**Background**
Rescue services, forestry offices and border patrols want to look at ground that is hours away on foot, from clearings where no runway fits. They need a light unmanned reconnaissance helicopter that two people bring in a van, fly from open ground and look after with hand tools. The maker is a small aircraft firm with general metalworking, plastics, composite and electronics shops. It has outside suppliers for castings, forgings, extrusions, mouldings, gears, heat treatment and coatings.

**Goals**
- Take-off mass 37 kg at most.
- Carry 10 kg of payload under the aircraft, besides the camera.
- Fly for two hours on one filling or charge.
- Hover at full mass in still air at 30 °C.
- Build 40 aircraft a year.
- Parts and shop work under 15,000 dollars each, without the camera. Tooling must pay at this number.

**Constraints**
- Main rotor no larger than 2.2 m across.
- With the main blades off, it fits a space 2.3 m long, 0.6 m wide and 0.8 m high.
- The customer's camera is a stabilised ball of 126 mm and 1.5 kg, with four M4 threads on an 80 mm circle, 12 V supply and Ethernet. It needs a free view down and ahead, and 120 mm of clearance over grass.
- A drop of 10 cm onto level ground at full mass must leave no lasting bend.
- If the engine or motor stops, the aircraft must still be able to come down under control.
- Loss of any one electrical source must not cost control.
- The ground crew must be able to stop the drive even when the main radio link or the flight computer has failed.
- Light rain must not reach the electronics.

The designer's answer:

**What 37 kg in hover asks**

The weight is 37 × 9.81 = 363 N. I choose a rotor of 1.94 m, with a disc of 2.96 m². Ideal hover power at 30 °C is √(363³ / (2 × 1.165 × 2.96)) = 2.6 kW. A small two-blade rotor turns about 55% of its shaft power into that, so it needs 4.7 kW. At 1,362 rpm (143 rad/s) this is 33 N m.

A 2.2 m rotor would save about 0.3 kW of the ideal power. It would also lengthen the boom by 130 mm, and the nose would have to balance that.

**Petrol, and a flat twin behind the mast**

With fan, belts, gears and tail rotor the drive needs 4.7 / 0.83 = 5.7 kW. Two hours of that is 11 kWh, or some 57 kg of batteries at 0.2 kWh/kg. So the power is petrol: a bought 100 cc flat twin two-stroke of 7.4 kW at 9,000 rpm.

Its crank stands upright, parallel to the mast, so the main drive needs no bevel gears. Hover gives no airflow through a closed shell. A fan on the crank therefore blows down a duct to each cylinder. Fan and duct are printed in PA12, since 40 a year pay for no injection mould.

**6.6 to 1 in two stages**

One belt stage from a 22-tooth 8M pulley would need a wheel 370 mm across, as wide as the shell. I split the ratio:

- A belt 25 mm wide runs from 22 to 44 teeth.
- A hardened module 2 pinion of 23 teeth drives a wheel of 76.

The rotor gets 7.8 × 6.61 × 0.83 = 43 N m at peak and 38 rated, against the 33 needed. Even with all 52 N m on the wheel, the tooth force is 52 / 0.076 = 684 N, and bending is 684 / (12 × 2 × 0.33) = 86 MPa. The 6 mm fitted bolts that hold gear hub and rotor hub on the 20 mm mast then see 52 / 0.020 / 28.3 = 92 MPa of shear.

A centrifugal clutch lets the engine idle. It slips at 27 N m, which is 54 on the layshaft, and raises the stress in teeth and bolts 3.5 times, to about 300 and 320 MPa. The roller freewheel there holds 66, and lets both rotors run on when the engine stops.

**Holding a blade that pulls 7 kN**

A 0.556 kg blade with its centre near 0.49 m pulls 0.556 × 0.49 × 143² = 5.6 kN. I design for 7.

One steel spindle passes through the hub, so the two pulls cancel in it. Each grip hangs on a needle thrust bearing of 19 kN static rating, and two ball bearings take the bending. The 10 mm blade bolt sees 7,000 / (2 × 78.5) = 45 MPa. It is also the only bolt to draw for transport.

An extruded aluminium blade could not swell from a 10 mm section to the 18 mm root. The blades are glass-epoxy over a routed foam core, cured in a closed mould. Their rovings loop round the root's bushes, and a brass bar in the nose brings the balance ahead of the pitch axis.

Three servos at 120 degrees move the swashplate. I estimate 0.3 N m at each, against 1.1 rated. Each pitch arm sits in a channel of its grip, 9.96 h8 in 10 H8. That leaves 0.04 to 0.08 mm of room, of which anodising takes about 0.02, so every arm goes in.

**Reaching the tail**

The tail rotor stands 1,220 mm behind the mast, which leaves 1,220 − 970 − 168 = 82 mm between the discs. It must push 33 / 1.22 = 27 N in hover, and takes about 1 N m at 8,100 rpm.

A narrow belt and two equal mitre boxes drive it through a 10 × 1 mm tube in the boom. Unsupported over 0.82 m, that tube would whirl near 38 Hz, below its running speed of 135 Hz. Two rubber-held bearings cut the spans to 0.29 m and would lift this to about 300 Hz if their rubber were stiff. Slotted tube ends keep changes in boom length off the gears.

The tail servo needs an estimated 0.9 N m of its rated 1.1. The throttle stays under 1 N m, and the camera has its own motors. Scatter in gear case and sheet could use up the end play of the tail's bellcrank. Its fork is therefore milled to the height measured over its two brackets, plus 0.2 mm.

**Two plates carry everything**

Two 3 mm plates, 90 mm apart, take engine, gearbox, boom, hoops and tray. Carbon plate would save about 0.5 kg of their 1.3. The cost aim decides for laser-cut 6061 aluminium, and for an aluminium boom of 35 × 1 mm. The laser leaves edges that can cut hands and cables, so frames and floor have theirs brushed to a radius of 0.3 mm before anodising. The holes for clinch nuts and standoffs are drilled after the brushing, since these grip only in sharp edges.

Bearing blocks are milled. One lower block holds both gear shafts, so a single part sets their centres. Each fixed block has two dowels per frame. The front one sits in a round hole and the rear one in a 5 × 4.04 mm slot, so scatter in their spacing cannot stop assembly.

**Landing, fuel and skin**

A 10 cm drop brings 37 × 9.81 × 0.1 = 36 J, and about 5 J more while the hoops give some 14 mm. The hoops stand 120 mm ahead of the mast and 209 behind, so the front one may take 209 / 329 of the 41 J, or 26 J. Bent from 7075 tube of 18 × 3 mm it would yield at about 21 J, at least 5 J short. What a hoop can store goes with the tube's second moment of area over its radius squared. Both are therefore 22 × 4 mm, and each stores 21 × (9,613 / 11²) / (4,135 / 9²) = 33 J. This costs 0.4 kg. The skids are 6061 tube.

Two rotomoulded polyethylene tanks sit either side of the mast and hold about 4.5 kg together, so the balance hardly moves as they empty. Their threads are in turned fittings, spin-welded in. Payload hangs from two bars beneath.

The shell is formed sheet, trimmed by router: flame-retardant polycarbonate round engine and exhaust, ABS at the nose. Forming needs only plugs, which suits 40 sets.

**Current, signals and stopping**

Two 22.2 V, 12 Ah packs feed the power board through diodes. Flight draws 5 A, so two hours take 10 Ah and either pack is enough. A 7.4 V pack stands by on the servo rail. Each of the three has its own locking switch, since a fault in a shared one could cut them all.

The diodes are transistors of 2 mΩ, each with its controller. One that carries the whole 11 A makes 11² × 0.002 = 0.24 W of heat. On the servo rail, with all five servos stalled, it is 21² × 0.002 = 0.9 W. Plain diodes of 0.5 V would make 5.5 and 10.5 W, too much for boards under a hood.

The engine runs only while three contacts in series are closed: a switch, a receiver with its own radio, and a relay that the processor's pulses hold in.

The boards are lacquered and stand under a hood, with cables entering beneath its eaves. Cables are tied to frames and boom every 100 mm, and fuel hoses have spring clips.

**Building and opening it**

The right frame is dressed first. Gearbox, engine and boom come as bench-built units. The main belt drops over both pulleys before the large one gets its upper flange, then the left frame closes the box. A screw draws the engine back to tension the belt.

Landing gear, head, tanks, tail, electronics, shell and blades follow. For a new main belt, the shell, left tank, left silencer, fan, duct, left frame, both upper steadies, the tail belt and that flange come off, because the flange is wider than the gap between the frames.

**Check against the brief**

- Take-off mass and payload: missed together with full tanks. The budget of 23.4 kg with camera, plus 4.5 of fuel and 10 of payload, is 37.9 kg. A sum over the pieces gives 25.6 kg, which leaves only 6.9 for payload. Carbon frames would win back 0.5. Nothing cheap closes the whole 3.1 kg, so the buyer is asked: about 7 kg of payload with full tanks, or 10 kg for less than a third of the time?
- Two hours: to be tested. It allows 2.25 kg of fuel an hour, or 0.4 kg/kWh at hover power. That is hard for a two-stroke, so it depends on cruising. Cruise consumption must be worked out before release; above 2.25 kg an hour, a thriftier engine is needed.
- Hover at 30 °C: not shown. If the engine is rated at 15 °C, the hot air takes 5%, leaving 36 N m against an estimated 33. Torque and cooling must be measured on a stand.
- Rotor: met, 1.94 m of 2.2.
- Transport: met, 2.00 × 0.52 × 0.67 m in 2.3 × 0.6 × 0.8.
- Camera: met, 143 mm of clearance against 120, and the nose shell stays above its window.
- Drop: met by estimate, with 33 J against 26 at the front hoop, and to be tested.
- Descent without engine: the freewheel allows it. Sink rate and the rotor's energy for the flare must be worked out, then tested.
- Loss of one source: missed as drawn. The circuit allows for any one pack, each has its own switch, and a diode left alone stays under 1 W. But the single 12 V flight converter, which feeds ignition and radio, and the processor's 5 and 3.3 V regulators each need a spare, then a test.
- Independent stop: met in the circuit, since the stop receiver needs neither main radio nor processor; its range is to be tested.
- Rain: missed as drawn. Brow slots open above the radio and both 12 Ah packs, outside the hood, and its right edge can drip on the stop receiver and the servo regulator. Covers must reach over them all, then be tested.
- Forty a year: not shown. The processes need only plugs and simple moulds, but shop hours and tooling cost are to be worked out.
- Cost: not costed; quotes must be gathered before release. Aluminium frames and boom, formed shells, printed ducts and bought drive parts serve it.

Other points stay open. The rotor stalls near 1.35 g, so the autopilot must limit the load. At 2 g and 120% speed the grips' ball bearings would pass their static rating by a quarter. Either the rotor's speed is limited too, or they must be larger. The first rotor and tail shaft must run on a stand to check their vibration. The brass bar's height is fixed only when the spar is laid against it.

design.py (build123d, millimetres) builds the pieces and their assembly, and ends with product, the parts list, where each made piece names the folder of its shop programs. Its other words: bodies: what moves as one, the first standing still; joins: how the copies of a body hold; joints: a tree, each at 0 in the pose drawn; loops: pins that close a linkage; couples: gears, screws, belts and cables; cables: drawn only; order: each copy with the way it comes from, and how far; show: about six seconds of the product at work; yearly: how many are made in a year; spec: the ratings, loads, sizes and flows of such a product; drives: what moves each axis; tools: tool points with their payload; balances: it walks, flies, swims or balances; tolerances: datums, sizes and fits that matter, by piece. Part 1 of 5:

FILE: design.py
"""Unmanned reconnaissance helicopter, 37 kg class. Airframe axes: x forward, y left, z up, the mast at x = y = 0."""

import math
from contextlib import contextmanager
from functools import cache

from build123d import *


HUB_Z = 650
NOSE_UP = 1.5  # the airframe's attitude on its skids
AIRFRAME = Pos(0, 0, HUB_Z) * Rot(0, -NOSE_UP, 0) * Pos(0, 0, -HUB_Z)
SIDES = (1, -1)  # left, right
X, Y, Z = Vector(1, 0, 0), Vector(0, 1, 0), Vector(0, 0, 1)
ON_BASE = (Align.CENTER, Align.CENTER, Align.MIN)

# ---------------------------------------------------------------- Shell
SKIN = 1.5
# Lines plan. A row: x, then (half width, height) of deck edge, shoulder, upper flank, flank, chine, bilge and keel. The skin is the cubic spline inside this net.
HULL = [
    (-790, (12, 444), (31, 423), (77, 419), (101, 405), (101, 373), (77, 355), (33, 350)),
    (-695, (12, 444), (31, 423), (77, 419), (101, 405), (101, 373), (77, 355), (33, 350)),
    (-600, (16, 449), (36, 431), (82, 426), (104, 410), (104, 374), (80, 352), (34, 347)),
    (-500, (20, 461), (47, 442), (86, 435), (108, 410), (109, 370), (84, 336), (35, 331)),
    (-400, (26, 479), (59, 458), (91, 437), (111, 405), (114, 360), (89, 304), (35, 294)),
    (-305, (35, 504), (76, 484), (100, 444), (115, 398), (122, 348), (100, 268), (41, 258)),
    (-235, (39, 528), (89, 505), (115, 457), (123, 397), (131, 342), (115, 253), (46, 243)),
    (-172, (43, 541), (106, 519), (144, 475), (155, 406), (161, 332), (144, 251), (52, 241)),
    (-110, (46, 547), (126, 528), (184, 490), (191, 416), (191, 318), (179, 254), (61, 244)),
    (-15, (45, 549), (127, 529), (187, 494), (188, 417), (188, 319), (182, 256), (61, 246)),
    (80, (45, 545), (115, 525), (180, 486), (184, 407), (184, 319), (177, 256), (60, 246)),
    (165, (42, 536), (96, 518), (151, 459), (174, 395), (176, 308), (164, 254), (59, 244)),
    (235, (40, 522), (87, 508), (115, 446), (129, 377), (137, 298), (129, 249), (55, 239)),
    (320, (38, 497), (83, 483), (114, 423), (132, 358), (143, 291), (133, 247), (55, 237)),
    (410, (37, 457), (79, 444), (110, 395), (131, 342), (145, 287), (134, 247), (56, 237)),
    (490, (34, 405), (71, 392), (103, 356), (127, 321), (141, 283), (128, 248), (53, 238)),
    (555, (29, 354), (62, 345), (90, 323), (114, 302), (126, 278), (113, 251), (46, 241)),
    (597, (18, 308), (36, 303), (56, 296), (72, 287), (78, 275), (69, 260), (30, 250)),
]
NOSE_TIP = (615, 278)
SHELL_DRAFT = 0.05  # the halves lean in from the centre seam, so that they leave their plugs
CONE_END, SEAM_X, CENTRE_GAP = -688, 76, 0.16
COLLAR_X, COLLAR_RISE, COLLAR_SPREAD, COLLAR_RIM = -9, 72, (58, 50), 570  # the flare round the mast
CONE_SLOTS = [(-309 - 30.5 * k, bottom, top) for k, (bottom, top) in enumerate([(348, 432), (351, 430), (355, 428), (359, 427), (362, 426), (364, 425), (365, 425), (366, 424), (366, 424), (367, 422), (367, 420), (367, 418)])]
CONE_SLOT_W = 7
SIGHT_SLOTS, SIGHT_SLOT_W = [(-93, 305 + 44 * k, 339 + 44 * k) for k in range(4)], 5
CHIN_SLOTS, NOSE_SLOT_W = [(252 + 33.5 * k, 274 - 1.5 * k, 309 - 1.5 * k) for k in range(5)], 11
BROW_SLOTS = [((245 + 38 * k, 53 + 2.5 * k), (234 + 38 * k, 83 + 2.5 * k)) for k in range(5)]
INTAKE = [(171, 288, 14), (226, 292, 10), (224, 441, 17), (188, 441, 24), (171, 390, 130)]  # x, z, corner radius
FLANK_WINDOW = [(-138, 280, 6.5), (-163, 357, 6.5), (-226, 357, 6.5), (-174, 280, 6.5)]
HATCH_X, HATCH = 161, (92, 78)
FAN_HOLE_X, FAN_HOLE = -192, (156, 108)
BELLY_X, BELLY_W = (-345, 505), 164  # the open underside
FILLER_X, FILLER_SEAT, FILLER_TILT, FILLER_HOLE = -28, (138, 502), 45, 34
SCOOP_W, SCOOP_SILL, SCOOP_R = 44, 12, 5
GROMMET_HOLE = 7
COWL_SCREWS = [(88, 408), (88, 300)]  # x, z
BELLY_SCREWS, CONE_SCREW, CHIN_SCREW = [(-105, 115), (50, 100)], (-672, 25), (513, 66)  # x, y
SHOULDER_SCREW = (88, 120.5)
LAP_X, LAP_PLAY = (SEAM_X - 4, SEAM_X, SEAM_X + 14), 0.5  # the body's front edge steps in and lies under the nose: start and end of the step, end of the lap
SPINE_SCREWS_X, SPINE_SCREW_Y, CONE_SLIDE, SEAM_TAPE = (-101, -290, -500), 11, 3, (24, 0.5)  # the cone grows in the slot of its last screw
POST_LENGTHS, STAY_Z, GROMMET_FLANGE, CLINCH, CLINCH_HOLE, NUT_HOLE = (129, 127.7, 52.7), 461, 2, (16, 34), 7.1, 5.4

# ---------------------------------------------------------------- Drive line
MODULE, GEAR_TEETH, PINION_TEETH, BACKLASH = 2, 76, 23, 0.15
MAIN_BELT, TAIL_BELT = (44, 22, 58, 25, 8), (36, 20, 104, 9, 5)  # teeth of the layshaft's pulley, of the other, of the belt; width; pitch (8M and 5M)


def pitch_radius(teeth, pitch):
    return teeth * pitch / math.tau


def belt_centres(first, second, teeth, _, pitch):
    r1, r2, centres = pitch_radius(first, pitch), pitch_radius(second, pitch), 100
    for _ in range(20):
        lean = math.asin((r1 - r2) / centres)
        centres = (teeth * pitch - math.pi * (r1 + r2) - 2 * lean * (r1 - r2)) / 2 / math.cos(lean)
    return centres


LAY_X = -MODULE * (GEAR_TEETH + PINION_TEETH) / 2
ENGINE_X, JACK_X = LAY_X - belt_centres(*MAIN_BELT), LAY_X - belt_centres(*TAIL_BELT)
B6004, B6001, B6901, B698, B6800, B6808, MR126 = (20, 42, 12), (12, 28, 8), (12, 24, 6), (8, 19, 6), (10, 19, 5), (40, 52, 7), (6, 12, 4)
NEEDLE, FREEWHEEL = (14, 20, 12), (25, 32, 30)
LOWER_BLOCK_Z, UPPER_BLOCK_Z, BLOCK_T = 366, 476, 16  # their inner faces
BLOCK_SCREWS_X, DOWELS_X, DOWEL, DOWEL_DEPTH = (5.5, -5.5), (12.5, -12.5), (4, 16), 8  # a dowel's end stands out of the frame, to be drawn by
GUIDE_SCREWS, SENSOR_R, WEB_HOLES = [(-42, 7), (-42, -7)], 50, (28, 6)  # the speed sensor counts the holes in the gear's web
BELT_TAKE_UP = 3  # the engine slides in slots for the main belt, the boom in its saddles for the tail belt
GEAR_Z, GEAR_FACE, GEAR_WEB, GEAR_BORE, GEAR_BOLTS = 372, 12, 3, 32, (26, 6)
PINION_Z, PINION_FACE, PINION_HUB, PINION_PIN_Z, LAY_D = 371, 14, 30, 396, 16
PAN_WALL, PAN_H, PAN_PLAY, LID_T, PAN_SCREWS_Y, PAN_POSTS_Y, PAN_LUGS = 1.6, 20, 1, 1, 37, 32.5, (78, 33)  # the gears' greased case
MAIN_BELT_Z, TAIL_BELT_Z, FLANGE_SCREWS_R = 420, 453, 42
PULLEY_HUB, PULLEY_PIN = 9, 11.5  # a narrow pulley's hub; its pin from the belt's middle
MAST_D, MAST_BORE, MAST_Z = 20, 14, (352, 640)
GEAR_BOLT_Z, COLLAR_BOLT_Z, HUB_BOLT_Z, DRIVER_Z = 399, 468, 618, 602
MAST_BOLT, MAST_BOLT_GRIP, SPOT_FACE = 6, 29, 12  # fitted shanks in reamed holes
ENGINE_Z, CRANKCASE_H, CYLINDER_Z, ENGINE_BOLTS, ENGINE_SPIGOT = 274, 84, 318, 56, 52
SHOE_Z, SHOE_T, LINING_D, CRANK_D, CRANK_PILOT, CRANK_THREAD = 362, 12, 74, 15, 4, 9
SHOE_D = LINING_D - 0.3  # free at idle; the shoes close this gap at about 4,500 rpm
STEADY_Z, STEADY_T, FAN_STEADY_SCREWS_X, DUCT_SCREWS = 474, 14, (-37, -58), [(-36, 26), (-36, -26), (21, 0)]  # x from the crank
PILLAR_X, PILLAR_D, PILLAR_SPIGOT, TENSIONER_Z, TENSIONER_GAP = -54, 20, (12, 6), 384, 6
SHROUD, SHROUD_WALL, SHROUD_Z, SHROUD_SCREWS = 60, 1.5, (357, 398), [(18, 366), (-18, 366)]
NEEDLE_TOP, FAN_TOP, FAN_FLAT, FAN_FLAT_L, NUT_FLAT = 436.5, 496, 4.5, 14, 9.5
STARTER_FLATS, STARTER_SLOT, STARTER_WEB, STARTER_H = 19, 5, 10, 17
CARB_X, CARB_Z, EXHAUST_X, EXHAUST_Y, EXHAUST_BOLTS = 64, 304, -38, 72, 34  # x from the crank
SILENCER_Z, SILENCER_END, HANGER_X = 390, -706, -672

# ---------------------------------------------------------------- Frame
FRAME_Y, FRAME_T = 45, 3  # inner face
FRAME_OUT = FRAME_Y + FRAME_T
FLOOR_Z, TRAY_Z, PLATE_T, BAR = 270, 300, 2, 10
FLOOR_BARS_X, TRAY_BARS_X, BAR_HOLES_Y = (-110, 48), (185, 310, 490), 25
CROSS_BARS = [(x, FLOOR_Z + BAR / 2) for x in FLOOR_BARS_X] + [(x, TRAY_Z - BAR / 2) for x in TRAY_BARS_X] + [(124, 400), (-302, 192)]
ENGINE_PLATE_T, ENGINE_PLATE_SCREWS_X = 8, (15, -55)
STRUT_SCREWS, ALTIMETER_SCREWS, STRUT_T = [(-152, 276), (-166, 260)], [(150, 268), (168, 268)], 5
PAYLOAD_BAR_L, PAYLOAD_Y = 184, 60

# ---------------------------------------------------------------- Landing gear, from the ground
TUBE_D, TUBE_WALL, HOOP_D, HOOP_WALL, TRACK = 18, 2, 22, 4, 500
HOOPS_X, HOOP_Z, HOOP_R, HOOP_FOOT = (120, -209), 226, 190, 13
SKID_X, SKID_FLAT, SKID_TIP = -6, 490, (30, 55, 45)  # tip: length, angle, radius
FOOT_PEG, FOOT_PIN, FOOT_PIN_Z, FOOT_PLUG_Z = 10, 4, 28, (3.5, 36)  # a pinned plug joins hoop and skid
SADDLE_T, SADDLE_SCREWS, SADDLE_BOLTS = 12, [(6, 19), (-6, 19)], 16

# ---------------------------------------------------------------- Rotor head and controls
ROTOR_AZIMUTH, ROTOR_R, CHORD, BLADE_BOLT_R, ROOT_T = -3, 970, 76, 107, 18
ROOT_BUSH, TAIL_ROOT_BUSH = (10, 15, 22), (5, 7.5, 10)  # bore, spigot, flange
SPAR_SHARE, NOSE_WEIGHT, NOSE_WEIGHT_AT = 0.38, (660, 6, 4), (150, 0.105)  # of the chord; the bar's start from the bolt, and its share of the chord
LAY_UP, TAIL_LAY_UP = (0.4, NOSE_WEIGHT[2], 5, (0.11, 0.9)), (0.3, 2.5, 2, (0.14, 0.88))  # skin, the core's tongue, solid tip, and the core's edges as shares of the chord
SKIN_LAND, WEIGHT_PLAY, RELIEF_D = 2.5, (0.7, 0, 0.1), 4  # the skin's lap at the trailing edge; resin on each side of the nose weight; the reliefs of its notch
HUB_HALF, HUB_D, STEM, STEM_END, DAMPER = 36, 30, 32, -56, (12, 20, 10)
SPINDLE_D, GRIP_X, ARM_SCREWS_X, ARM_SEAT, ARM_FACE, ARM_H = 12, 37, (9, 17), 13.5, 20, 10
SWASH_Z, STAR_Z, PITCH_R, STAR_R, STAR_T = 538, 525, 32, 58, 10
STAR_ANGLES, GUIDE_X, GUIDE_PIN_X, DRIVER_L, DRIVER_T = (0, 120, 240), -58, -30, 30, 5.8
BALL, SMALL_BALL = (8, 3, 6), (5, 2, 5)  # link balls: diameter, screw, stand-off
SERVO_Z, HORN, SHORT_HORN, HORN_TOP = 440, 22, 11, 16.6
SERVO_CASE, SERVO_MID, SERVO_EAR_T = (40.4, 20), -10.1, 2.5  # standard servo
SERVO_HOLES = [(SERVO_MID + i * 24.75, j * 5) for i in SIDES for j in SIDES]
SIDE_SERVO_X, FRONT_SERVO_X, THROTTLE_SERVO_X = HORN - STAR_R / 2, HORN + STAR_R, -20
FRAME_SERVOS = [(SIDE_SERVO_X, SERVO_Z), (FRONT_SERVO_X, SERVO_Z), (THROTTLE_SERVO_X, CARB_Z)]

# ---------------------------------------------------------------- Tail
BOOM_Z, BOOM_D, BOOM_WALL, TAIL_X, TAIL_D = 416, 35, 1, -1220, 8
DRIVE_TUBE_D, TUBE_START, DRIVE_PIN, STUB_END, DRIVE_SLOT = 10, 55, 61, 70, (3.2, 9)  # from the gears' apex; the slot's width and length
BOOM_SADDLES_X, BOOM_SADDLE_SCREWS, BOOM_BOLTS = (-348, -405), (-8, -21), 24
CASE_R, CASE_Y, CASE_NECK, SPIGOT_END, BOOM_PIN_X, COVER_T = 18, (-16.5, 19.5), 30, 52, 42, 7
COVER_SCREWS, BRACKET_SCREWS = [(23, 13.5), (23, -13.5), (-10.6, 10.6), (-10.6, -10.6)], [(25, 4), (25, 13)]
COVER_DOWELS_X, COVER_DOWEL = (26, -15), (3, 8)
MITRE_TEETH, MITRE_BACK, MITRE_PIN, MITRE_TOE = 20, 16, 13.2, 7  # from the apex
TAIL_AZIMUTH, TAIL_R, TAIL_CHORD, TAIL_BOLT_R, TAIL_ROOT_T = 25, 168, 36, 44, 6
TAIL_HUB_Y, SLIDER_Y, YOKE_Y, TAIL_GRIP_X, TAIL_BALL = 66, 34, 43, 9, (15.5, -12.5)
CRANK_X, CRANK_ARM, CRANK_T, CRANK_W, CRANK_WEB, BRACKET_T = 24, 20, 3.8, 8.4, (7.5, 12.5), 3
TAIL_SERVO_X, TAIL_SERVO_Y, COMPASS_X, COMPASS, ANTENNA_X, ANTENNA_POSTS, ANTENNA_RISE = -925, -31, -845, (40, 30, 12), -778, 60, 30
CLAMP_PAD, GUARD_D, GUARD_WALL, GUARD_X, GUARD_FOOT_X = 28, 10, 1, -1125, -975
GUARD_RAKE, GUARD_R = 33, 40

# ---------------------------------------------------------------- Tanks and equipment but for camera, whip and sensors
TANK_L, TANK_WALL, TANK_EDGE, TANK_Y = 188, 3, 12, (84, 172)
NECK_D, NECK_END, NECK_BASE, FILLER_THREAD = 30, -3, -17, (24, 3)  # along the filler, from the scoop's floor
PORTS_X, FUEL_Z, RESERVE_Z, PORT_HOLE, PORT_RISE, PORT_DEPTH, PORT_THREAD = 24, 304, 332, 16, 6, 20, (10, 1)  # outlet and level switch, from the tank's middle
STRAPS_X, STRAP = (FILLER_X - 45, FILLER_X + 45), (20, 1.2)
CAMERA_X, CAMERA_Z, CAMERA_D, CAMERA_PCD, ISOLATOR = 420, 195, 126, 80, 15
BATTERY, BATTERY_X, PAD_T, BATTERY_STRAPS_X = (182, 70, 56), 412, 5, (360, 470)
SERVO_PACK, SERVO_PACK_X = (46, 104, 36), 529  # far forward, for balance
BOARD, BOARD_CORNER, BOARD_T, BOARD_AT, BOARD_RISE = (120, 110), 3, 1.6, (246, 44), (10, 25, 40)
BOARD_HOLES, BOARD_HOLE, GEL_MOUNTS = (110, 100), 3.2, (84, 68)
HOOD_WALL, HOOD_PLAY, HOOD_EAVE, HOOD_LIP = 1.6, 2, 18, 5
RADIO, RADIO_AT, RADIO_HOLES, WHIP_AT, WHIP_BASE = (76, 44, 20), (264, -74), 66, (312, -60), 178
REGULATOR, REGULATOR_AT, REGULATOR_HOLES = (64, 30, 18), (266, -32), 54
RECEIVER, RECEIVER_AT, RECEIVER_HOLES = (36, 26, 12), (210, -32), 26
VIDEO, VIDEO_AT, VIDEO_HOLES, VIDEO_AERIAL = (46, 66, 18), (344, 0), 54, (9, 38)
PANEL, PANEL_AT, PANEL_SCREWS = (54, 24, 102), (198, -102), [(15, 16), (-15, 16)]  # width, foot, height; it faces the right intake
PACKS = ("right pack", "left pack", "servo pack")  # each has its own locking switch
PANEL_HOLES = {**{name: (18 - 18 * k, 36, 12) for k, name in enumerate(PACKS)}, "stop": (-12, 66, 6), "lights": (12, 66, 8), "charge": (0, 87, 16)}  # x, z, thread
IGNITION, IGNITION_AT, IGNITION_HOLES = (50, 44, 24), (49, 318), 34  # inside the left frame, clear of spilt fuel
POWER_PLUGS = {
    **{name: (-BOARD[0] / 2, y) for name, y in (("autopilot", 30), ("altimeter", 10.5), ("ignition", -1), ("fuel valve", -10.5), ("camera", -22), ("video", -33.5))},
    **{name: (x, -BOARD[1] / 2) for name, x in (("stop switch", -45), ("lights", -35.5), ("stop receiver", -24), ("radio", -10.5), ("regulator", 6), ("left pack", 23), ("right pack", 40))},
}
PILOT_PLUGS = {
    "servo pack": (-36, -47), "regulator": (-12, -47),
    **{f"{name} servo": (-50, 11 * k - 17) for k, name in enumerate(("tail", "throttle", "front", "right", "left"))},
    **{name: (x, 42) for name, x in (("speed", -46), ("sonar", -35), ("left tank", -24), ("right tank", -13), ("power", 6), ("compass", 26), ("satellite", 39))},
}
LIGHT_AT, LIGHT_Y, LIGHT_TOE_IN = (127, 349), 177, 10


# ================================================================ Features that many pieces share
def on(point, z=Z, x=None):
    """A place: its origin, its z axis and, if it matters, its x axis."""
    return Plane(Vector(point), x_dir=x, z_dir=z).location


def drill(d, *mouths, way=-Z, depth=300):
    with Locations(*[on(mouth, way) for mouth in mouths]):
        Cylinder(d / 2, depth, align=ON_BASE, mode=Mode.SUBTRACT)


PITCH = {2: 0.4, 3: 0.5, 4: 0.7, 5: 0.8, 6: 1, 8: 1.25, 10: 1.5, 24: 3}


def tap(d, *mouths, way=-Z, depth=10):
    """A blind thread, with its core hole three pitches deeper."""
    drill(d, *mouths, way=way, depth=depth)
    drill(round(d - PITCH[d] + 0.01, 1), *mouths, way=way, depth=depth + 3 * PITCH[d])


TIGHT, SNUG = 0.04, 0.02  # the interference of a press fit, and of a ball bearing's seat (N7)
SLIP = 0.02  # the play of a seat that slides, or is bonded with retaining compound


def housing_d(bearing):
    return bearing[1] - SNUG


def seat(d, mouth, depth, way=-Z, lead=0.5):
    """A bore with a lead-in."""
    drill(d, mouth, way=way, depth=depth)
    with Locations(on(mouth, way)):
        Cone(d / 2 + lead, d / 2, lead, align=ON_BASE, mode=Mode.SUBTRACT)


def tap_sides(spots, depth=9):
    """M4 threads in both faces that lie against the side frames; spots are (x, z)."""
    for side in SIDES:
        tap(4, *[(x, side * FRAME_Y, z) for x, z in spots], way=Y * -side, depth=depth)


def dowel_holes(d, mouths, way, depth):
    """Blind, and reamed for a press fit; the drill goes a little deeper."""
    drill(d - SNUG, *mouths, way=way, depth=depth)
    drill(d - 0.2, *mouths, way=way, depth=depth + 1.2)


def dowel_sides(spots):
    """For the frames' dowels, in the same faces."""
    for side in SIDES:
        dowel_holes(DOWEL[0], [(x, side * FRAME_Y, z) for x, z in spots], Y * -side, DOWEL_DEPTH)


def mast_bolt_hole(z, way):
    """Reamed across the axis, with a spot face at each end."""
    drill(MAST_BOLT, Z * z - way * 50, way=way)
    for side in SIDES:
        drill(SPOT_FACE, Z * z + way * side * MAST_BOLT_GRIP / 2, way=way * side)


def steps(start, *lengths):
    """A turned outline (diameter, z) from (diameter, end) steps; a step with two diameters is a taper."""
    points = []
    for *diameters, end in lengths:
        points += [p for p in ((diameters[0], start), (diameters[-1], end)) if p not in points[-1:]]
        start = end
    return points


def turning(outer, inner=None, edge=0.3):
    """Outer and inner outline of a turned piece, with its square outside corners chamfered."""
    def broken(points, sense):
        ends = [(points[0][0] - 9 * sense, points[0][1]), *points, (points[-1][0] - 9 * sense, points[-1][1])]
        result = []
        for (d0, z0), (d, z), (d1, z1) in zip(ends, ends[1:], ends[2:]):
            if z0 == z and d1 == d and (d - d0) * sense > 2 * edge:
                result += [(d - 2 * edge * sense, z), (d, z + edge)]
            elif z1 == z and d0 == d and (d - d1) * sense > 2 * edge:
                result += [(d, z - edge), (d - 2 * edge * sense, z)]
            else:
                result.append((d, z))
        return result
    return broken(outer, 1), inner and broken(inner, -1)


def turn(outline):
    """Revolves a turned outline about z."""
    outer, inner = outline
    with BuildSketch(Plane.XZ) as half:
        Polygon(*[(d / 2, z) for d, z in outer + (inner or [(0, outer[0][1]), (0, outer[-1][1])])[::-1]], align=None)
    revolve(half.sketch, Axis.Z)


RELIEF_DEPTH = 0.2


def reliefs(*corners):
    """Round undercuts at the shoulders of a hardened piece; a corner is (diameter, z, radius), the radius negative below its shoulder."""
    for d, z, radius in corners:
        with Locations((0, 0, z + radius)):
            Torus(d / 2 + abs(radius) - RELIEF_DEPTH, abs(radius), mode=Mode.SUBTRACT)


def turned(outline):
    with BuildPart() as piece:
        turn(outline)
    return piece.part


def rounded_outline(corners):
    """A polygon of (x, y, corner radius)."""
    with BuildSketch() as sketch:
        Polygon(*[c[:2] for c in corners], align=None)
        for x, y, radius in corners:
            if radius:
                fillet(sketch.vertices().sort_by_distance((x, y, 0))[0], radius)
    face = sketch.sketch.face()
    return face if face.normal_at().Z > 0 else -face


def blended(sketch, radius):
    """The outline with its inside corners rounded for the cutter."""
    face = sketch.face()
    share = lambda v: sum(face.is_inside((v.X + 0.2 * math.cos(a / 2), v.Y + 0.2 * math.sin(a / 2), 0)) for a in range(13))
    return face.fillet_2d(radius, [v for v in face.outer_wire().vertices() if share(v) > 7])


def plate(sketch, thickness):
    with BuildPart() as piece:
        extrude(sketch, thickness, dir=Z)
    return piece.part


def holes(d, *spots):
    with Locations(*spots):
        Circle(d / 2, mode=Mode.SUBTRACT)


def block(x, y, z, corner=0, mode=Mode.ADD):
    """A box between pairs of coordinates, with rounded upright edges."""
    with BuildSketch(Plane.XY.offset(z[0])) as base:
        with Locations((sum(x) / 2, sum(y) / 2)):
            RectangleRounded(x[1] - x[0], y[1] - y[0], corner) if corner else Rectangle(x[1] - x[0], y[1] - y[0])
    extrude(base.sketch, z[1] - z[0], mode=mode)


def boss(d, start, length, way=Z):
    with Locations(on(start, way)):
        Cylinder(d / 2, length, align=ON_BASE)


def bent_path(heading, runs):
    """A path in the XZ plane from the origin. heading: degrees from x toward z; runs: straights, and bends (angle, radius)."""
    point, edges = Vector(), []
    way = lambda angle: Vector(math.cos(math.radians(angle)), 0, math.sin(math.radians(angle)))
    for run in runs:
        if isinstance(run, tuple):
            angle, radius = run
            across = math.copysign(90, angle)
            centre = point + way(heading + across) * radius
            edges.append(Edge.make_three_point_arc(point, *(centre - way(heading + across + angle * f) * radius for f in (0.5, 1))))
            heading += angle
        else:
            edges.append(Edge.make_line(point, point + way(heading) * run))
        point = edges[-1] @ 1
    return Wire(edges)


def bend_tube(d, wall, path):
    with BuildSketch(Plane(path @ 0, z_dir=path % 0)) as section:
        Circle(d / 2)
        Circle(d / 2 - wall, mode=Mode.SUBTRACT)
    sweep(section.sketch, path)


BEND_R = 3  # inside, on 2 mm sheet


def angle_bracket(foot, upright, width):
    """Sheet bent once along x. foot is drawn in x, y and upright in x, z, both from the outer corner."""
    corner = BEND_R + PLATE_T
    with BuildPart() as bracket:
        extrude(foot, PLATE_T, dir=Z)
        extrude(Plane.XZ * upright, PLATE_T, dir=Y)
        with BuildSketch(Plane.YZ):
            with Locations((corner, corner)):
                Circle(corner)
                Circle(BEND_R, mode=Mode.SUBTRACT)
            Rectangle(corner, corner, align=Align.MIN, mode=Mode.INTERSECT)
        extrude(amount=width / 2, both=True)
    return bracket.part


def tooth_half_angle(radius, module, teeth, backlash):
    base, involute = module * teeth / 2 * math.cos(math.radians(20)), lambda a: math.tan(a) - a
    return (math.pi * module / 2 - backlash) / (module * teeth) + involute(math.radians(20)) - involute(math.acos(min(base / radius, 1)))


def polar(radius, angle):
    return radius * math.cos(angle), radius * math.sin(angle)


def spur_outline(teeth):
    """Involute teeth of 20 degrees, one centred on +x."""
    tip, root = MODULE * (teeth / 2 + 1), MODULE * (teeth / 2 - 1.25)
    flank = [(r, tooth_half_angle(r, MODULE, teeth, BACKLASH)) for r in (root + 0.4 * MODULE, (tip + root) / 2 + 0.2 * MODULE, tip)]
    edges, step = [], math.tau / teeth
    foot = min(flank[0][1] + 0.3 * MODULE / root, step / 2 - 0.1 / root)
    for k in range(teeth):
        spot = lambda r, a: polar(r, k * step + a)
        for sense in SIDES:
            edges.append(Edge.make_three_point_arc(*(spot(r, sense * a) for r, a in flank)))
            edges.append(Edge.make_three_point_arc(spot(flank[0][0], sense * flank[0][1]), spot(root + 0.13 * MODULE, sense * (0.7 * flank[0][1] + 0.3 * foot)), spot(root, sense * foot)))
        edges += [Edge.make_line(spot(tip, -flank[2][1]), spot(tip, flank[2][1])), Edge.make_line(spot(root, foot), spot(root, step - foot))]
    return Face(Wire(edges))


# ================================================================ Landing gear
SKID_PATH = (-SKID_TIP[1], [SKID_TIP[0], SKID_TIP[1:], SKID_FLAT, SKID_TIP[1:], SKID_TIP[0]])
HOOP_LEG = HOOP_Z - HOOP_R - HOOP_FOOT
HOOP_PATH = (90, [HOOP_LEG, (-90, HOOP_R), TRACK - 2 * HOOP_R, (-90, HOOP_R), HOOP_LEG])
COPE_Z = TUBE_D / 2 - HOOP_FOOT


SKID_MIDDLE = bent_path(*SKID_PATH) @ 0.5
FOOT_PLUG = turning(steps(FOOT_PLUG_Z[0], (FOOT_PEG - 2, FOOT_PEG - 0.05, FOOT_PLUG_Z[0] + 1), (FOOT_PEG - 0.05, TUBE_D), (HOOP_D - 2 * HOOP_WALL - 0.2, FOOT_PLUG_Z[1])), edge=0.5)


def make_skid():
    feet = [SKID_MIDDLE + X * (x - SKID_X) for x in HOOPS_X]
    with BuildPart() as skid:
        bend_tube(TUBE_D, TUBE_WALL, bent_path(*SKID_PATH))
        drill(FOOT_PEG, *feet, way=Z)
        drill(FOOT_PIN, *[foot - Y * TUBE_D for foot in feet], way=Y)
    return skid.part


def make_hoop():
    with BuildPart() as hoop:
        bend_tube(HOOP_D, HOOP_WALL, bent_path(*HOOP_PATH))
        drill(TUBE_D, (0, -TUBE_D, COPE_Z), (TRACK, -TUBE_D, COPE_Z), way=Y)  # coped to the skids
        drill(FOOT_PIN, *[(x, -TUBE_D, FOOT_PIN_Z - HOOP_FOOT) for x in (0, TRACK)], way=Y)
    return hoop.part


def make_foot_plug():
    with BuildPart() as plug:
        turn(FOOT_PLUG)
        drill(FOOT_PIN, (0, -TUBE_D, TUBE_D / 2), way=Y)
        drill(FOOT_PIN, (-TUBE_D, 0, FOOT_PIN_Z), way=X)
    return plug.part


CLAMP_GAP, CAP_EAR = 0.5, 7  # each half of a split clamp stops short of the tube's middle


def make_hoop_saddle():
    """The hoop runs along z; +y is up."""
    with BuildPart() as saddle:
        with BuildSketch():
            add(rounded_outline([(-21, CLAMP_GAP, 1), (21, CLAMP_GAP, 1), (21, 25, 5), (-21, 25, 5)]))
            holes(HOOP_D, (0, 0))
        extrude(amount=SADDLE_T)
        drill(4, *[(x, y, SADDLE_T) for x, y in SADDLE_SCREWS])
        tap(4, *[(side * SADDLE_BOLTS, CLAMP_GAP, SADDLE_T / 2) for side in SIDES], way=Y, depth=11)
    return saddle.part


def clamp_cap(d, bolts):
    with BuildPart() as cap:
        with BuildSketch(mode=Mode.PRIVATE) as outline:
            Circle(d / 2 + 3.5)
            RectangleRounded(2 * bolts + 10, 2 * CAP_EAR + 1, 1.5)
        with BuildSketch():
            add(blended(outline.sketch, 2.2))
            with Locations((0, CLAMP_GAP)):
                Rectangle(4 * d, d, align=(Align.CENTER, Align.MIN), mode=Mode.INTERSECT)
            holes(d, (0, 0))
        extrude(amount=SADDLE_T)
        for side in SIDES:
            drill(4.5, (side * bolts, 0, SADDLE_T / 2), way=Y)
            drill(8, (side * bolts, CAP_EAR, SADDLE_T / 2), way=Y)
    return cap.part


def make_hoop_cap():
    return clamp_cap(HOOP_D, SADDLE_BOLTS)


# ================================================================ Frame
def in_airframe(x, z):
    """A point over the ground, in the airframe's x and z."""
    point = (AIRFRAME.inverse() * Pos(x, 0, z)).position
    return round(point.X, 2), round(point.Z, 2)


HOOP_SEATS = [in_airframe(x, HOOP_Z) for x in HOOPS_X]
STAY_SCREW, TENSIONER = (SHOULDER_SCREW[0], STAY_Z), (ENGINE_X + PILLAR_X - PILLAR_D / 2 - TENSIONER_GAP - BAR / 2, TENSIONER_Z)
LOWER_MIDDLE, MAST_BLOCK_MIDDLE, STEADY_MIDDLE = LOWER_BLOCK_Z - BLOCK_T / 2, UPPER_BLOCK_Z + BLOCK_T / 2, UPPER_BLOCK_Z + STEADY_T / 2
LOWER_SCREWS_X, LOWER_DOWELS_X = [x + dx for x in (0, LAY_X) for dx in BLOCK_SCREWS_X], (DOWELS_X[0], LAY_X + DOWELS_X[1])
FRAME_SCREWS = {
    "gearbox": [(x, LOWER_MIDDLE) for x in LOWER_SCREWS_X],
    "mast block": [(x, MAST_BLOCK_MIDDLE) for x in BLOCK_SCREWS_X],
    "layshaft steady": [(LAY_X + x, STEADY_MIDDLE) for x in BLOCK_SCREWS_X],
    "boom": [(x, BOOM_Z + z) for x in BOOM_SADDLES_X for z in BOOM_SADDLE_SCREWS],
    "hoop saddles": [(x + dx, z + dz) for x, z in HOOP_SEATS for dx, dz in SADDLE_SCREWS],
    "bars": [*CROSS_BARS, TENSIONER],
}
FRAME_SLOTS = {
    "engine": [(ENGINE_X + x, ENGINE_Z - ENGINE_PLATE_T / 2) for x in ENGINE_PLATE_SCREWS_X],
    "fan steady": [(ENGINE_X + x, STEADY_Z - STEADY_T / 2) for x in FAN_STEADY_SCREWS_X],
}
FRAME_DOWELS = {
    "gearbox": [(x, LOWER_MIDDLE) for x in LOWER_DOWELS_X],
    "mast block": [(x, MAST_BLOCK_MIDDLE) for x in DOWELS_X],
    "layshaft steady": [(LAY_X + x, STEADY_MIDDLE) for x in DOWELS_X],
}
FRONT_DOWELS, REAR_DOWELS = zip(*FRAME_DOWELS.values())  # a block's front dowel places it, in a round hole; the rear one levels it, in a slot
DOWEL_SLOT = (DOWEL[0] + 1, DOWEL[0] + 2 * SLIP)  # length, in line with both dowels, and width
IGNITION_SCREWS = [(IGNITION_AT[0] + side * IGNITION_HOLES / 2, IGNITION_AT[1]) for side in SIDES]
FRAME_OUTLINE = [
    (-415, 384, 5), (-335, 335, 30), (-300, 285, 30), (-322, 232, 14), (-314, 180, 9), (-290, 180, 9), (-262, 245, 20), (-172, 245, 12), (-138, FLOOR_Z, 8), (66, FLOOR_Z, 4), (88, 236, 8), (136, 236, 10),
    (178, 254, 30), (280, 262, 100), (500, 286, 4), (500, TRAY_Z, 3), (150, TRAY_Z, 10), (134, 330, 20), (134, 458, 14), (32, 492, 12), (-122, 492, 6), (-134, STEADY_Z, 6), (-262, STEADY_Z, 8), (-300, 418, 30), (-415, 418, 5),
]
FRAME_WINDOWS = [
    [(ENGINE_X - 46, 280, 12), (ENGINE_X + 41, 280, 12), (ENGINE_X + 41, 357, 12), (ENGINE_X - 46, 357, 12)],  # cylinder
    [(-71, 365, 3), (71, 365, 3), (71, 390, 3), (-71, 390, 3)],  # gear case
    [(-166, 401, 5), (-56, 401, 5), (-56, 464, 8), (-132, 464, 8), (-166, 440, 8)],  # main belt, with room for its spans to whip, and to lift it off
    [(-254, 376, 10), (-180, 376, 10), (-180, 452, 10), (-254, 452, 10)],
    [(-136, 290, 8), (-42, 290, 8), (-42, 344, 8), (-136, 344, 8)],
    [(-314, 366, 8), (-304, 340, 8), (-278, 300, 8), (-256, 300, 8), (-256, 366, 8)],
    [(84, 318, 8), (120, 318, 8), (120, 386, 8), (84, 386, 8)],
]
FRAME_HOLES = [(-302, 222, 20), (-286, 258, 22), (112, 272, 24), (46, 466, 18), (-358, 376, 14), (-310, 393, 24), (-132, 379, 22), (-100, 381, 18), (46, 410, 22), (46, 340, 26)]


def every(groups):
    return [spot for spots in groups.values() for spot in spots]


def make_side_frame():
    with BuildPart() as frame:
        with BuildSketch():
            add(rounded_outline(FRAME_OUTLINE))
            for window in FRAME_WINDOWS:
                add(rounded_outline(window), mode=Mode.SUBTRACT)
            for x, z, d in FRAME_HOLES:
                holes(d, (x, z))
            holes(4.5, *every(FRAME_SCREWS), *COWL_SCREWS, *IGNITION_SCREWS)
            holes(DOWEL[0] + SLIP, *FRONT_DOWELS)
            with Locations(*REAR_DOWELS):
                SlotOverall(*DOWEL_SLOT, mode=Mode.SUBTRACT)
            holes(NUT_HOLE, *STRUT_SCREWS, *ALTIMETER_SCREWS, STAY_SCREW)
            holes(3, *[(ENGINE_X + x, z) for x, z in SHROUD_SCREWS])
            with Locations(*every(FRAME_SLOTS)):
                SlotCenterToCenter(BELT_TAKE_UP, 4.3, mode=Mode.SUBTRACT)
            with Locations(*FRAME_SERVOS):
                holes(3, *[(-x, y) for x, y in SERVO_HOLES])
                with Locations((-SERVO_MID, 0)):
                    RectangleRounded(SERVO_CASE[0] + 0.6, SERVO_CASE[1] + 0.6, 1, mode=Mode.SUBTRACT)
        extrude(amount=FRAME_T)
    return frame.part


def make_cross_bar():
    with BuildPart() as bar:
        Box(BAR, 2 * FRAME_Y, BAR)
        tap_sides([(0, 0)])
        drill(4, *[(0, side * BAR_HOLES_Y, BAR / 2) for side in SIDES])
    return bar.part


def make_tensioner_bar():
    """Its screw draws the engine's pillar aft, in line with the belt."""
    with BuildPart() as bar:
        Box(BAR, 2 * FRAME_Y, BAR)
        tap_sides([(0, 0)])
        drill(4.5, (BAR, 0, 0), way=-X)
    return bar.part


def make_payload_bar():
    """Stiffens the floor under the tanks, and takes the payload on two M5 screws."""
    with BuildPart() as bar:
        Box(BAR, PAYLOAD_BAR_L, BAR)
        drill(4.5, *[(0, side * BAR_HOLES_Y, BAR / 2) for side in SIDES])
        drill(5, *[(0, side * PAYLOAD_Y, BAR / 2) for side in SIDES])
    return bar.part


FLOOR_SCREWS = [(x, side * BAR_HOLES_Y) for x in FLOOR_BARS_X for side in SIDES]
TRAY_SCREWS = [(x, side * BAR_HOLES_Y) for x in TRAY_BARS_X for side in SIDES]
CHIN_SCREWS = [(CHIN_SCREW[0], side * CHIN_SCREW[1]) for side in SIDES]
FILTER_AT = (FILLER_X, 0)
CAMERA_SCREWS = [(CAMERA_X + x, y) for x, y in (polar(CAMERA_PCD / 2, math.tau * (k + 0.5) / 4) for k in range(4))]
BOARD_SCREWS = [(BOARD_AT[0] + i * BOARD_HOLES[0] / 2, BOARD_AT[1] + j * BOARD_HOLES[1] / 2) for i in SIDES for j in SIDES]
GEL_SCREWS = [(BOARD_AT[0] + i * GEL_MOUNTS[0] / 2, BOARD_AT[1] + j * GEL_MOUNTS[1] / 2) for i in SIDES for j in SIDES]
TRAY_UNITS = {"Radio modem": (RADIO_AT, RADIO_HOLES), "Servo regulator": (REGULATOR_AT, REGULATOR_HOLES), "Stop receiver": (RECEIVER_AT, RECEIVER_HOLES)}
UNIT_SCREWS = {name: [(x + side * spacing / 2, y) for side in SIDES] for name, ((x, y), spacing) in TRAY_UNITS.items()}
VIDEO_SCREWS = [(VIDEO_AT[0], side * VIDEO_HOLES / 2) for side in SIDES]
PANEL_BOLTS = [(PANEL_AT[0] + x, PANEL_AT[1] + y) for x, y in PANEL_SCREWS]


def make_floor():
    """Carries the tanks."""
    with BuildPart() as floor:
        with BuildSketch():
            with Locations((FILLER_X - 2, 0)):
                RectangleRounded(184, 292, 12)
            for side in SIDES:
                holes(56, (FILLER_X, side * 112))
                holes(CLINCH_HOLE, *[(x, side * y) for x, y in BELLY_SCREWS])
                with Locations(*[(x, side * (TANK_Y[0] - 1.5)) for x in STRAPS_X]):
                    RectangleRounded(STRAP[0] + 3, 3, 1, mode=Mode.SUBTRACT)
            holes(4.5, *FLOOR_SCREWS, FILTER_AT)
            holes(36, (-80, 0), (14, 0))
        extrude(amount=PLATE_T)
    return floor.part


def make_tray():
    """Carries batteries, boards, radios and switches, and the camera beneath."""
    with BuildPart() as tray:
        with BuildSketch():
            add(rounded_outline([(172, -102, 10), (330, -102, 20), (506, -84, 30), (552, -58, 10), (552, 58, 10), (506, 84, 30), (330, 102, 20), (172, 102, 10)]))
            holes(4.5, *TRAY_SCREWS, *CAMERA_SCREWS, *CHIN_SCREWS, *GEL_SCREWS, *PANEL_BOLTS)
            holes(3.4, *every(UNIT_SCREWS), *VIDEO_SCREWS)
            holes(6.2, WHIP_AT)
            holes(64, BOARD_AT)
            holes(34, (CAMERA_X, 0), VIDEO_AT)
            with Locations(*[(x, side * (BATTERY[1] + 2.5)) for x in BATTERY_STRAPS_X for side in SIDES], *[(SERVO_PACK_X, side * (SERVO_PACK[1] / 2 + 1.5)) for side in SIDES]):
                RectangleRounded(STRAP[0] + 3, 3, 1, mode=Mode.SUBTRACT)
        extrude(amount=PLATE_T)
    return tray.part


def make_battery_pad():
    with BuildPart() as pad:
        with BuildSketch():
            with Locations((BATTERY_X, 0)):
                RectangleRounded(BATTERY[0], 2 * BATTERY[1], 6)
            holes(10, *CAMERA_SCREWS, *TRAY_SCREWS[-2:], *VIDEO_SCREWS)
        extrude(amount=PAD_T)
    return pad.part


PAN_SCREWS, PAN_POSTS = [(0, side * PAN_SCREWS_Y) for side in SIDES], [(LAY_X, side * PAN_POSTS_Y) for side in SIDES]


def make_bearing_block():
    """Carries the feet of mast and layshaft, and so sets the gears' centres; the seats open at z = 0."""
    with BuildPart() as carrier:
        with BuildSketch(mode=Mode.PRIVATE) as outline:
            Circle(27)
            Rectangle(34, 2 * FRAME_Y)
            with Locations((LAY_X, 0)):
                Rectangle(36, 2 * FRAME_Y)
                Rectangle(-LAY_X, 26, align=(Align.MIN, Align.CENTER))
        extrude(blended(outline.sketch, 8), BLOCK_T, dir=Z)
        for x, size in ((0, B6004), (LAY_X, B6001)):
            seat(housing_d(size), (x, 0, 0), size[2], way=Z)
            drill(size[1] - 4, (x, 0, 0), way=Z)
        tap_sides([(x, BLOCK_T / 2) for x in LOWER_SCREWS_X])
        dowel_sides([(x, BLOCK_T / 2) for x in LOWER_DOWELS_X])
        drill(4, *[(x, y, 0) for x, y in PAN_SCREWS + PAN_POSTS], way=Z)
        drill(8, (-SENSOR_R, 0, BLOCK_T))
    return carrier.part


def make_mast_block():
    """Takes the rotor's lift, and carries the swash guide."""
    with BuildPart() as carrier:
        with BuildSketch(mode=Mode.PRIVATE) as outline:
            Circle(27)
            Rectangle(34, 2 * FRAME_Y)
            Rectangle(-GUIDE_X, 26, align=(Align.MAX, Align.CENTER))
        extrude(blended(outline.sketch, 8), BLOCK_T, dir=Z)
        seat(housing_d(B6004), (0, 0, 0), B6004[2], way=Z)
        drill(B6004[1] - 4, (0, 0, 0), way=Z)
        tap_sides([(x, BLOCK_T / 2) for x in BLOCK_SCREWS_X])
        dowel_sides([(x, BLOCK_T / 2) for x in DOWELS_X])
        drill(4, *[(x, y, BLOCK_T) for x, y in GUIDE_SCREWS])
    return carrier.part


def make_steady():
    """Carries the top of the layshaft."""
    with BuildPart() as steady:
        block((-18, 18), (-FRAME_Y, FRAME_Y), (-STEADY_T, 0))
        seat(housing_d(B6001), (0, 0, 0), B6001[2])
        drill(B6001[1] - 4, (0, 0, 0))
        tap_sides([(x, -STEADY_T / 2) for x in BLOCK_SCREWS_X])
        dowel_sides([(x, -STEADY_T / 2) for x in DOWELS_X])
    return steady.part


PILLAR_HEAD = (11, 4)  # the counterbore of the pillar's upper screw


def make_fan_steady():
    """Carries the top of the fan shaft and the duct. The pillar keeps it over the crank; its screws lie behind the duct, in reach."""
    with BuildPart() as steady:
        with BuildSketch(mode=Mode.PRIVATE) as outline:
            Circle(18.5)
            with Locations((sum(FAN_STEADY_SCREWS_X) / 2, 0)):
                Rectangle(33, 2 * FRAME_Y)
            with Locations((-3, 0)):
                SlotOverall(62, 14)
            Rectangle(40, 26, align=(Align.MAX, Align.CENTER))
        extrude(blended(outline.sketch, 5.2), STEADY_T, dir=-Z)
        seat(housing_d(B6001), (0, 0, 0), B6001[2])
        drill(B6001[1] - 4, (0, 0, 0))
        tap_sides([(x, -STEADY_T / 2) for x in FAN_STEADY_SCREWS_X])
        drill(4, *[(x, y, 0) for x, y in DUCT_SCREWS])
        drill(6.6, (PILLAR_X, 0, 0))
        drill(PILLAR_HEAD[0], (PILLAR_X, 0, 0), depth=PILLAR_HEAD[1])
        seat(PILLAR_SPIGOT[0], (PILLAR_X, 0, -STEADY_T), PILLAR_SPIGOT[1], way=Z)
    return steady.part


PILLAR_L = STEADY_Z - STEADY_T - ENGINE_Z

PILLAR = turning(steps(0.5 - PILLAR_SPIGOT[1], (PILLAR_SPIGOT[0] - SLIP, 0), (PILLAR_D, PILLAR_L), (PILLAR_SPIGOT[0] - SLIP, PILLAR_L + PILLAR_SPIGOT[1] - 0.5)), edge=0.5)


def make_engine_pillar():
    """Makes one slide of engine plate and fan steady."""
    with BuildPart() as pillar:
        turn(PILLAR)
        tap(6, (0, 0, PILLAR[0][0][1]), way=Z, depth=16)
        tap(6, (0, 0, PILLAR[0][-1][1]), depth=16)
        drill(4, (-PILLAR_D, 0, TENSIONER_Z - ENGINE_Z), way=X)
    return pillar.part


ENGINE_SCREWS = [(i * ENGINE_BOLTS / 2, j * ENGINE_BOLTS / 2) for i in SIDES for j in SIDES]


def make_engine_plate():
    with BuildPart() as mount:
        block((PILLAR_X - PILLAR_D / 2 - 1, 36), (-FRAME_Y, FRAME_Y), (-ENGINE_PLATE_T, 0), 4)
        seat(ENGINE_SPIGOT, (0, 0, 0), ENGINE_PLATE_T)
        drill(6.6, *[(x, y, 0) for x, y in ENGINE_SCREWS], (PILLAR_X, 0, 0))
        seat(PILLAR_SPIGOT[0], (PILLAR_X, 0, 0), PILLAR_SPIGOT[1])
        drill(16, *[(PILLAR_X + 3, side * 22, 0) for side in SIDES])
        tap_sides([(x, -ENGINE_PLATE_T / 2) for x in ENGINE_PLATE_SCREWS_X])
    return mount.part


def post_outline(length):
    return turning(steps(0, (10, length)), edge=0.5)


def cowl_post(length):
    with BuildPart() as post:
        turn(post_outline(length))
        tap(4, (0, 0, 0), way=Z)
        tap(4, (0, 0, length))
    return post.part


def make_upper_post():
    return cowl_post(POST_LENGTHS[0])


def make_lower_post():
    return cowl_post(POST_LENGTHS[1])


def make_chin_post():
    return cowl_post(POST_LENGTHS[2])


STAY_W, STAY_FOOT, STAY_TAB, STAY_BEND = 14, 7, 9, BEND_R + PLATE_T / 2
STAY_PATH = (90, [2 * STAY_FOOT, (-52, STAY_BEND), 71, (-66.5, STAY_BEND), 2 * STAY_TAB])


def stay_tab():
    """The place of the nose's screw on the stay's upper face."""
    tab = bent_path(*STAY_PATH).edges()[-1]
    normal = (tab % 0).cross(Y)
    return on(tab @ 0.5 + normal * PLATE_T / 2, normal)


def make_shoulder_stay():
    with BuildPart() as stay:
        with BuildSketch():
            Rectangle(PLATE_T, STAY_W)
        sweep(path=bent_path(*STAY_PATH))
        drill(4.5, (PLATE_T, 0, STAY_FOOT), way=-X, depth=2 * PLATE_T)
        with Locations(stay_tab()):
            Cylinder(NUT_HOLE / 2, 3 * PLATE_T, mode=Mode.SUBTRACT)
    return stay.part


# ================================================================ Transmission
MAST = turning(steps(0, (MAST_D, MAST_Z[1] - MAST_Z[0])), steps(0, (MAST_BORE, MAST_Z[1] - MAST_Z[0])), 0.5)
COLLAR = turning(steps(-7, (32, 7), (26, UPPER_BLOCK_Z - COLLAR_BOLT_Z)), steps(-7, (MAST_D + 0.02, UPPER_BLOCK_Z - COLLAR_BOLT_Z)))
GEAR_HUB = turning(steps(LOWER_BLOCK_Z - GEAR_Z, (26, -1), (GEAR_BORE - 0.04, GEAR_WEB), (64, GEAR_WEB + 7), (32, 35)), steps(LOWER_BLOCK_Z - GEAR_Z, (MAST_D + 0.02, 35)))
LAY_SPAN = UPPER_BLOCK_Z - LOWER_BLOCK_Z
PINION_END, PINION_BORE = MAIN_BELT_Z - MAIN_BELT[3] / 2 - 3 - PINION_Z, LAY_D + 0.02
RACE = (PINION_Z + PINION_END - LOWER_BLOCK_Z, TAIL_BELT_Z - PULLEY_PIN - 4 - LOWER_BLOCK_Z)  # the freewheel's, between pinion and tail pulley
RACE_D = FREEWHEEL[0] - 0.01
LAYSHAFT = turning(steps(-B6001[2], (B6001[0], 0), (LAY_D, RACE[0]), (RACE_D, RACE[1]), (LAY_D, LAY_SPAN), (B6001[0], LAY_SPAN + B6001[2])), edge=0.5)
GEAR_RECESS = MODULE * GEAR_TEETH - 16
GEAR_BLANK = steps(0, (MODULE * (GEAR_TEETH + 2), GEAR_FACE)), steps(0, (GEAR_BORE, GEAR_WEB), (GEAR_RECESS, GEAR_FACE))
PINION = turning(steps(0, (MODULE * (PINION_TEETH + 2), PINION_FACE), (PINION_HUB, PINION_END)), steps(0, (PINION_BORE, PINION_END)))
FAN_FOOT = SHOE_Z + SHOE_T
FAN_SHAFT = turning(steps(0, (22, 18), (NEEDLE[0], NEEDLE_TOP - FAN_FOOT), (B6001[0], FAN_TOP + STARTER_SLOT - FAN_FOOT)))
LAYSHAFT_CORNERS, PINION_CORNER = [(B6001[0], 0, -0.5), (LAY_D, RACE[0], -0.5), (LAY_D, RACE[1], 0.5), (B6001[0], LAY_SPAN, 0.5)], (PINION_HUB, PINION_FACE, 1)
FAN_SHAFT_CORNERS = [(NEEDLE[0], 18, 0.5), (B6001[0], NEEDLE_TOP - FAN_FOOT, 0.5)]
FAN_SPACER = turning(steps(0, (22, 2), (16, STEADY_Z - B6001[2] - NEEDLE_TOP)), steps(0, (12.1, STEADY_Z - B6001[2] - NEEDLE_TOP)))
BELL_Z, BELL_WEB, BELL_HUB = SHOE_Z - 2, 32.3, 25
BELL = turning(steps(0, (LINING_D + 6, BELL_WEB + 2.5), (31, MAIN_BELT_Z - MAIN_BELT[3] / 2 - 2.5 - BELL_Z), (BELL_HUB, NEEDLE_TOP - 0.3 - BELL_Z)), steps(0, (LINING_D + 2, BELL_WEB), (NEEDLE[1] - TIGHT, NEEDLE_TOP - 0.3 - BELL_Z)))
GEAR_SCREWS = [polar(GEAR_BOLTS[0], math.tau * (k + 0.5) / GEAR_BOLTS[1]) for k in range(GEAR_BOLTS[1])]


def make_mast():
    with BuildPart() as mast:
        turn(MAST)
        drill(MAST_BOLT, *[(MAST_D, 0, z - MAST_Z[0]) for z in (GEAR_BOLT_Z, COLLAR_BOLT_Z)], way=-X)
        drill(MAST_BOLT, (0, MAST_D, HUB_BOLT_Z - MAST_Z[0]), way=-Y)
    return mast.part


def make_mast_collar():
    with BuildPart() as collar:
        turn(COLLAR)
        mast_bolt_hole(0, X)
    return collar.part


def make_gear_hub():
    with BuildPart() as hub:
        turn(GEAR_HUB)
        drill(5, *[(x, y, 20) for x, y in GEAR_SCREWS])
        mast_bolt_hole(GEAR_BOLT_Z - GEAR_Z, X)
    return hub.part


def make_main_gear():
    with BuildPart() as gear:
        extrude(spur_outline(GEAR_TEETH), GEAR_FACE, dir=Z)
        drill(GEAR_RECESS, (0, 0, GEAR_FACE), depth=GEAR_FACE - GEAR_WEB)
        drill(GEAR_BORE, (0, 0, GEAR_FACE))
        drill(5.5, *[(x, y, GEAR_FACE) for x, y in GEAR_SCREWS])
        drill(WEB_HOLES[0], *[(*polar(SENSOR_R, math.tau * k / WEB_HOLES[1]), GEAR_FACE) for k in range(WEB_HOLES[1])])
    return gear.part


LID_BOLTS = [(PAN_LUGS[0], side * PAN_LUGS[1]) for side in SIDES]


def pan_outline(grown, lugs=False):
    """The room round both gears, grown by so much."""
    with BuildSketch(mode=Mode.PRIVATE) as outline:
        for x, teeth in ((0, GEAR_TEETH), (LAY_X, PINION_TEETH)):
            with Locations((x, 0)):
                Circle(MODULE * (teeth / 2 + 1) + PAN_PLAY + grown)
        if lugs:
            with Locations(*PAN_POSTS, *LID_BOLTS):
                Circle(5.5)
    return outline.sketch


def make_gear_pan():
    """Holds 40 ml of semi-fluid grease; collars keep it from the shafts' holes."""
    with BuildPart() as pan:
        extrude(pan_outline(PAN_WALL, lugs=True), PAN_H, dir=Z)
        extrude(Pos(0, 0, PAN_WALL) * pan_outline(0), PAN_H, dir=Z, mode=Mode.SUBTRACT)
        for x, d in ((0, 27), (LAY_X, LAY_D + 1), (-SENSOR_R, 8.2)):
            boss(d + 2 * PAN_WALL, (x, 0, 0), PINION_Z - LOWER_BLOCK_Z - 0.7)
            drill(d, (x, 0, PAN_H))
        drill(4.5, *[(x, y, PAN_H) for x, y in PAN_SCREWS + PAN_POSTS + LID_BOLTS])
    return pan.part


def make_gear_lid():
    """Lies on the pan's rim, on a bead of sealant."""
    with BuildSketch() as outline:
        add(pan_outline(PAN_WALL, lugs=True))
        holes(33, (0, 0))
        holes(PINION_HUB + 1, (LAY_X, 0))
        holes(4.5, *PAN_POSTS, *LID_BOLTS)
    return plate(outline.sketch, LID_T)


FLANGE_SCREWS = [polar(FLANGE_SCREWS_R, math.tau * k / 4) for k in range(4)]


def make_pulley_flange():
    """The only flange above the main belt: with it and both steadies off, the belt lifts out."""
    with BuildSketch() as outline:
        Circle(round(pitch_radius(MAIN_BELT[0], MAIN_BELT[4])) + 3)
        holes(2 * FLANGE_SCREWS_R - 10, (0, 0))
        holes(3.2, *FLANGE_SCREWS)
    return plate(outline.sketch, PLATE_T)


def make_pinion():
    with BuildPart() as pinion:
        turn(PINION)
        reliefs(PINION_CORNER)
        extrude(Face(Wire.make_circle(40), [spur_outline(PINION_TEETH).outer_wire()]), PINION_FACE, dir=Z, mode=Mode.SUBTRACT)
        drill(5, (20, 0, PINION_PIN_Z - PINION_Z), way=-X)
    return pinion.part
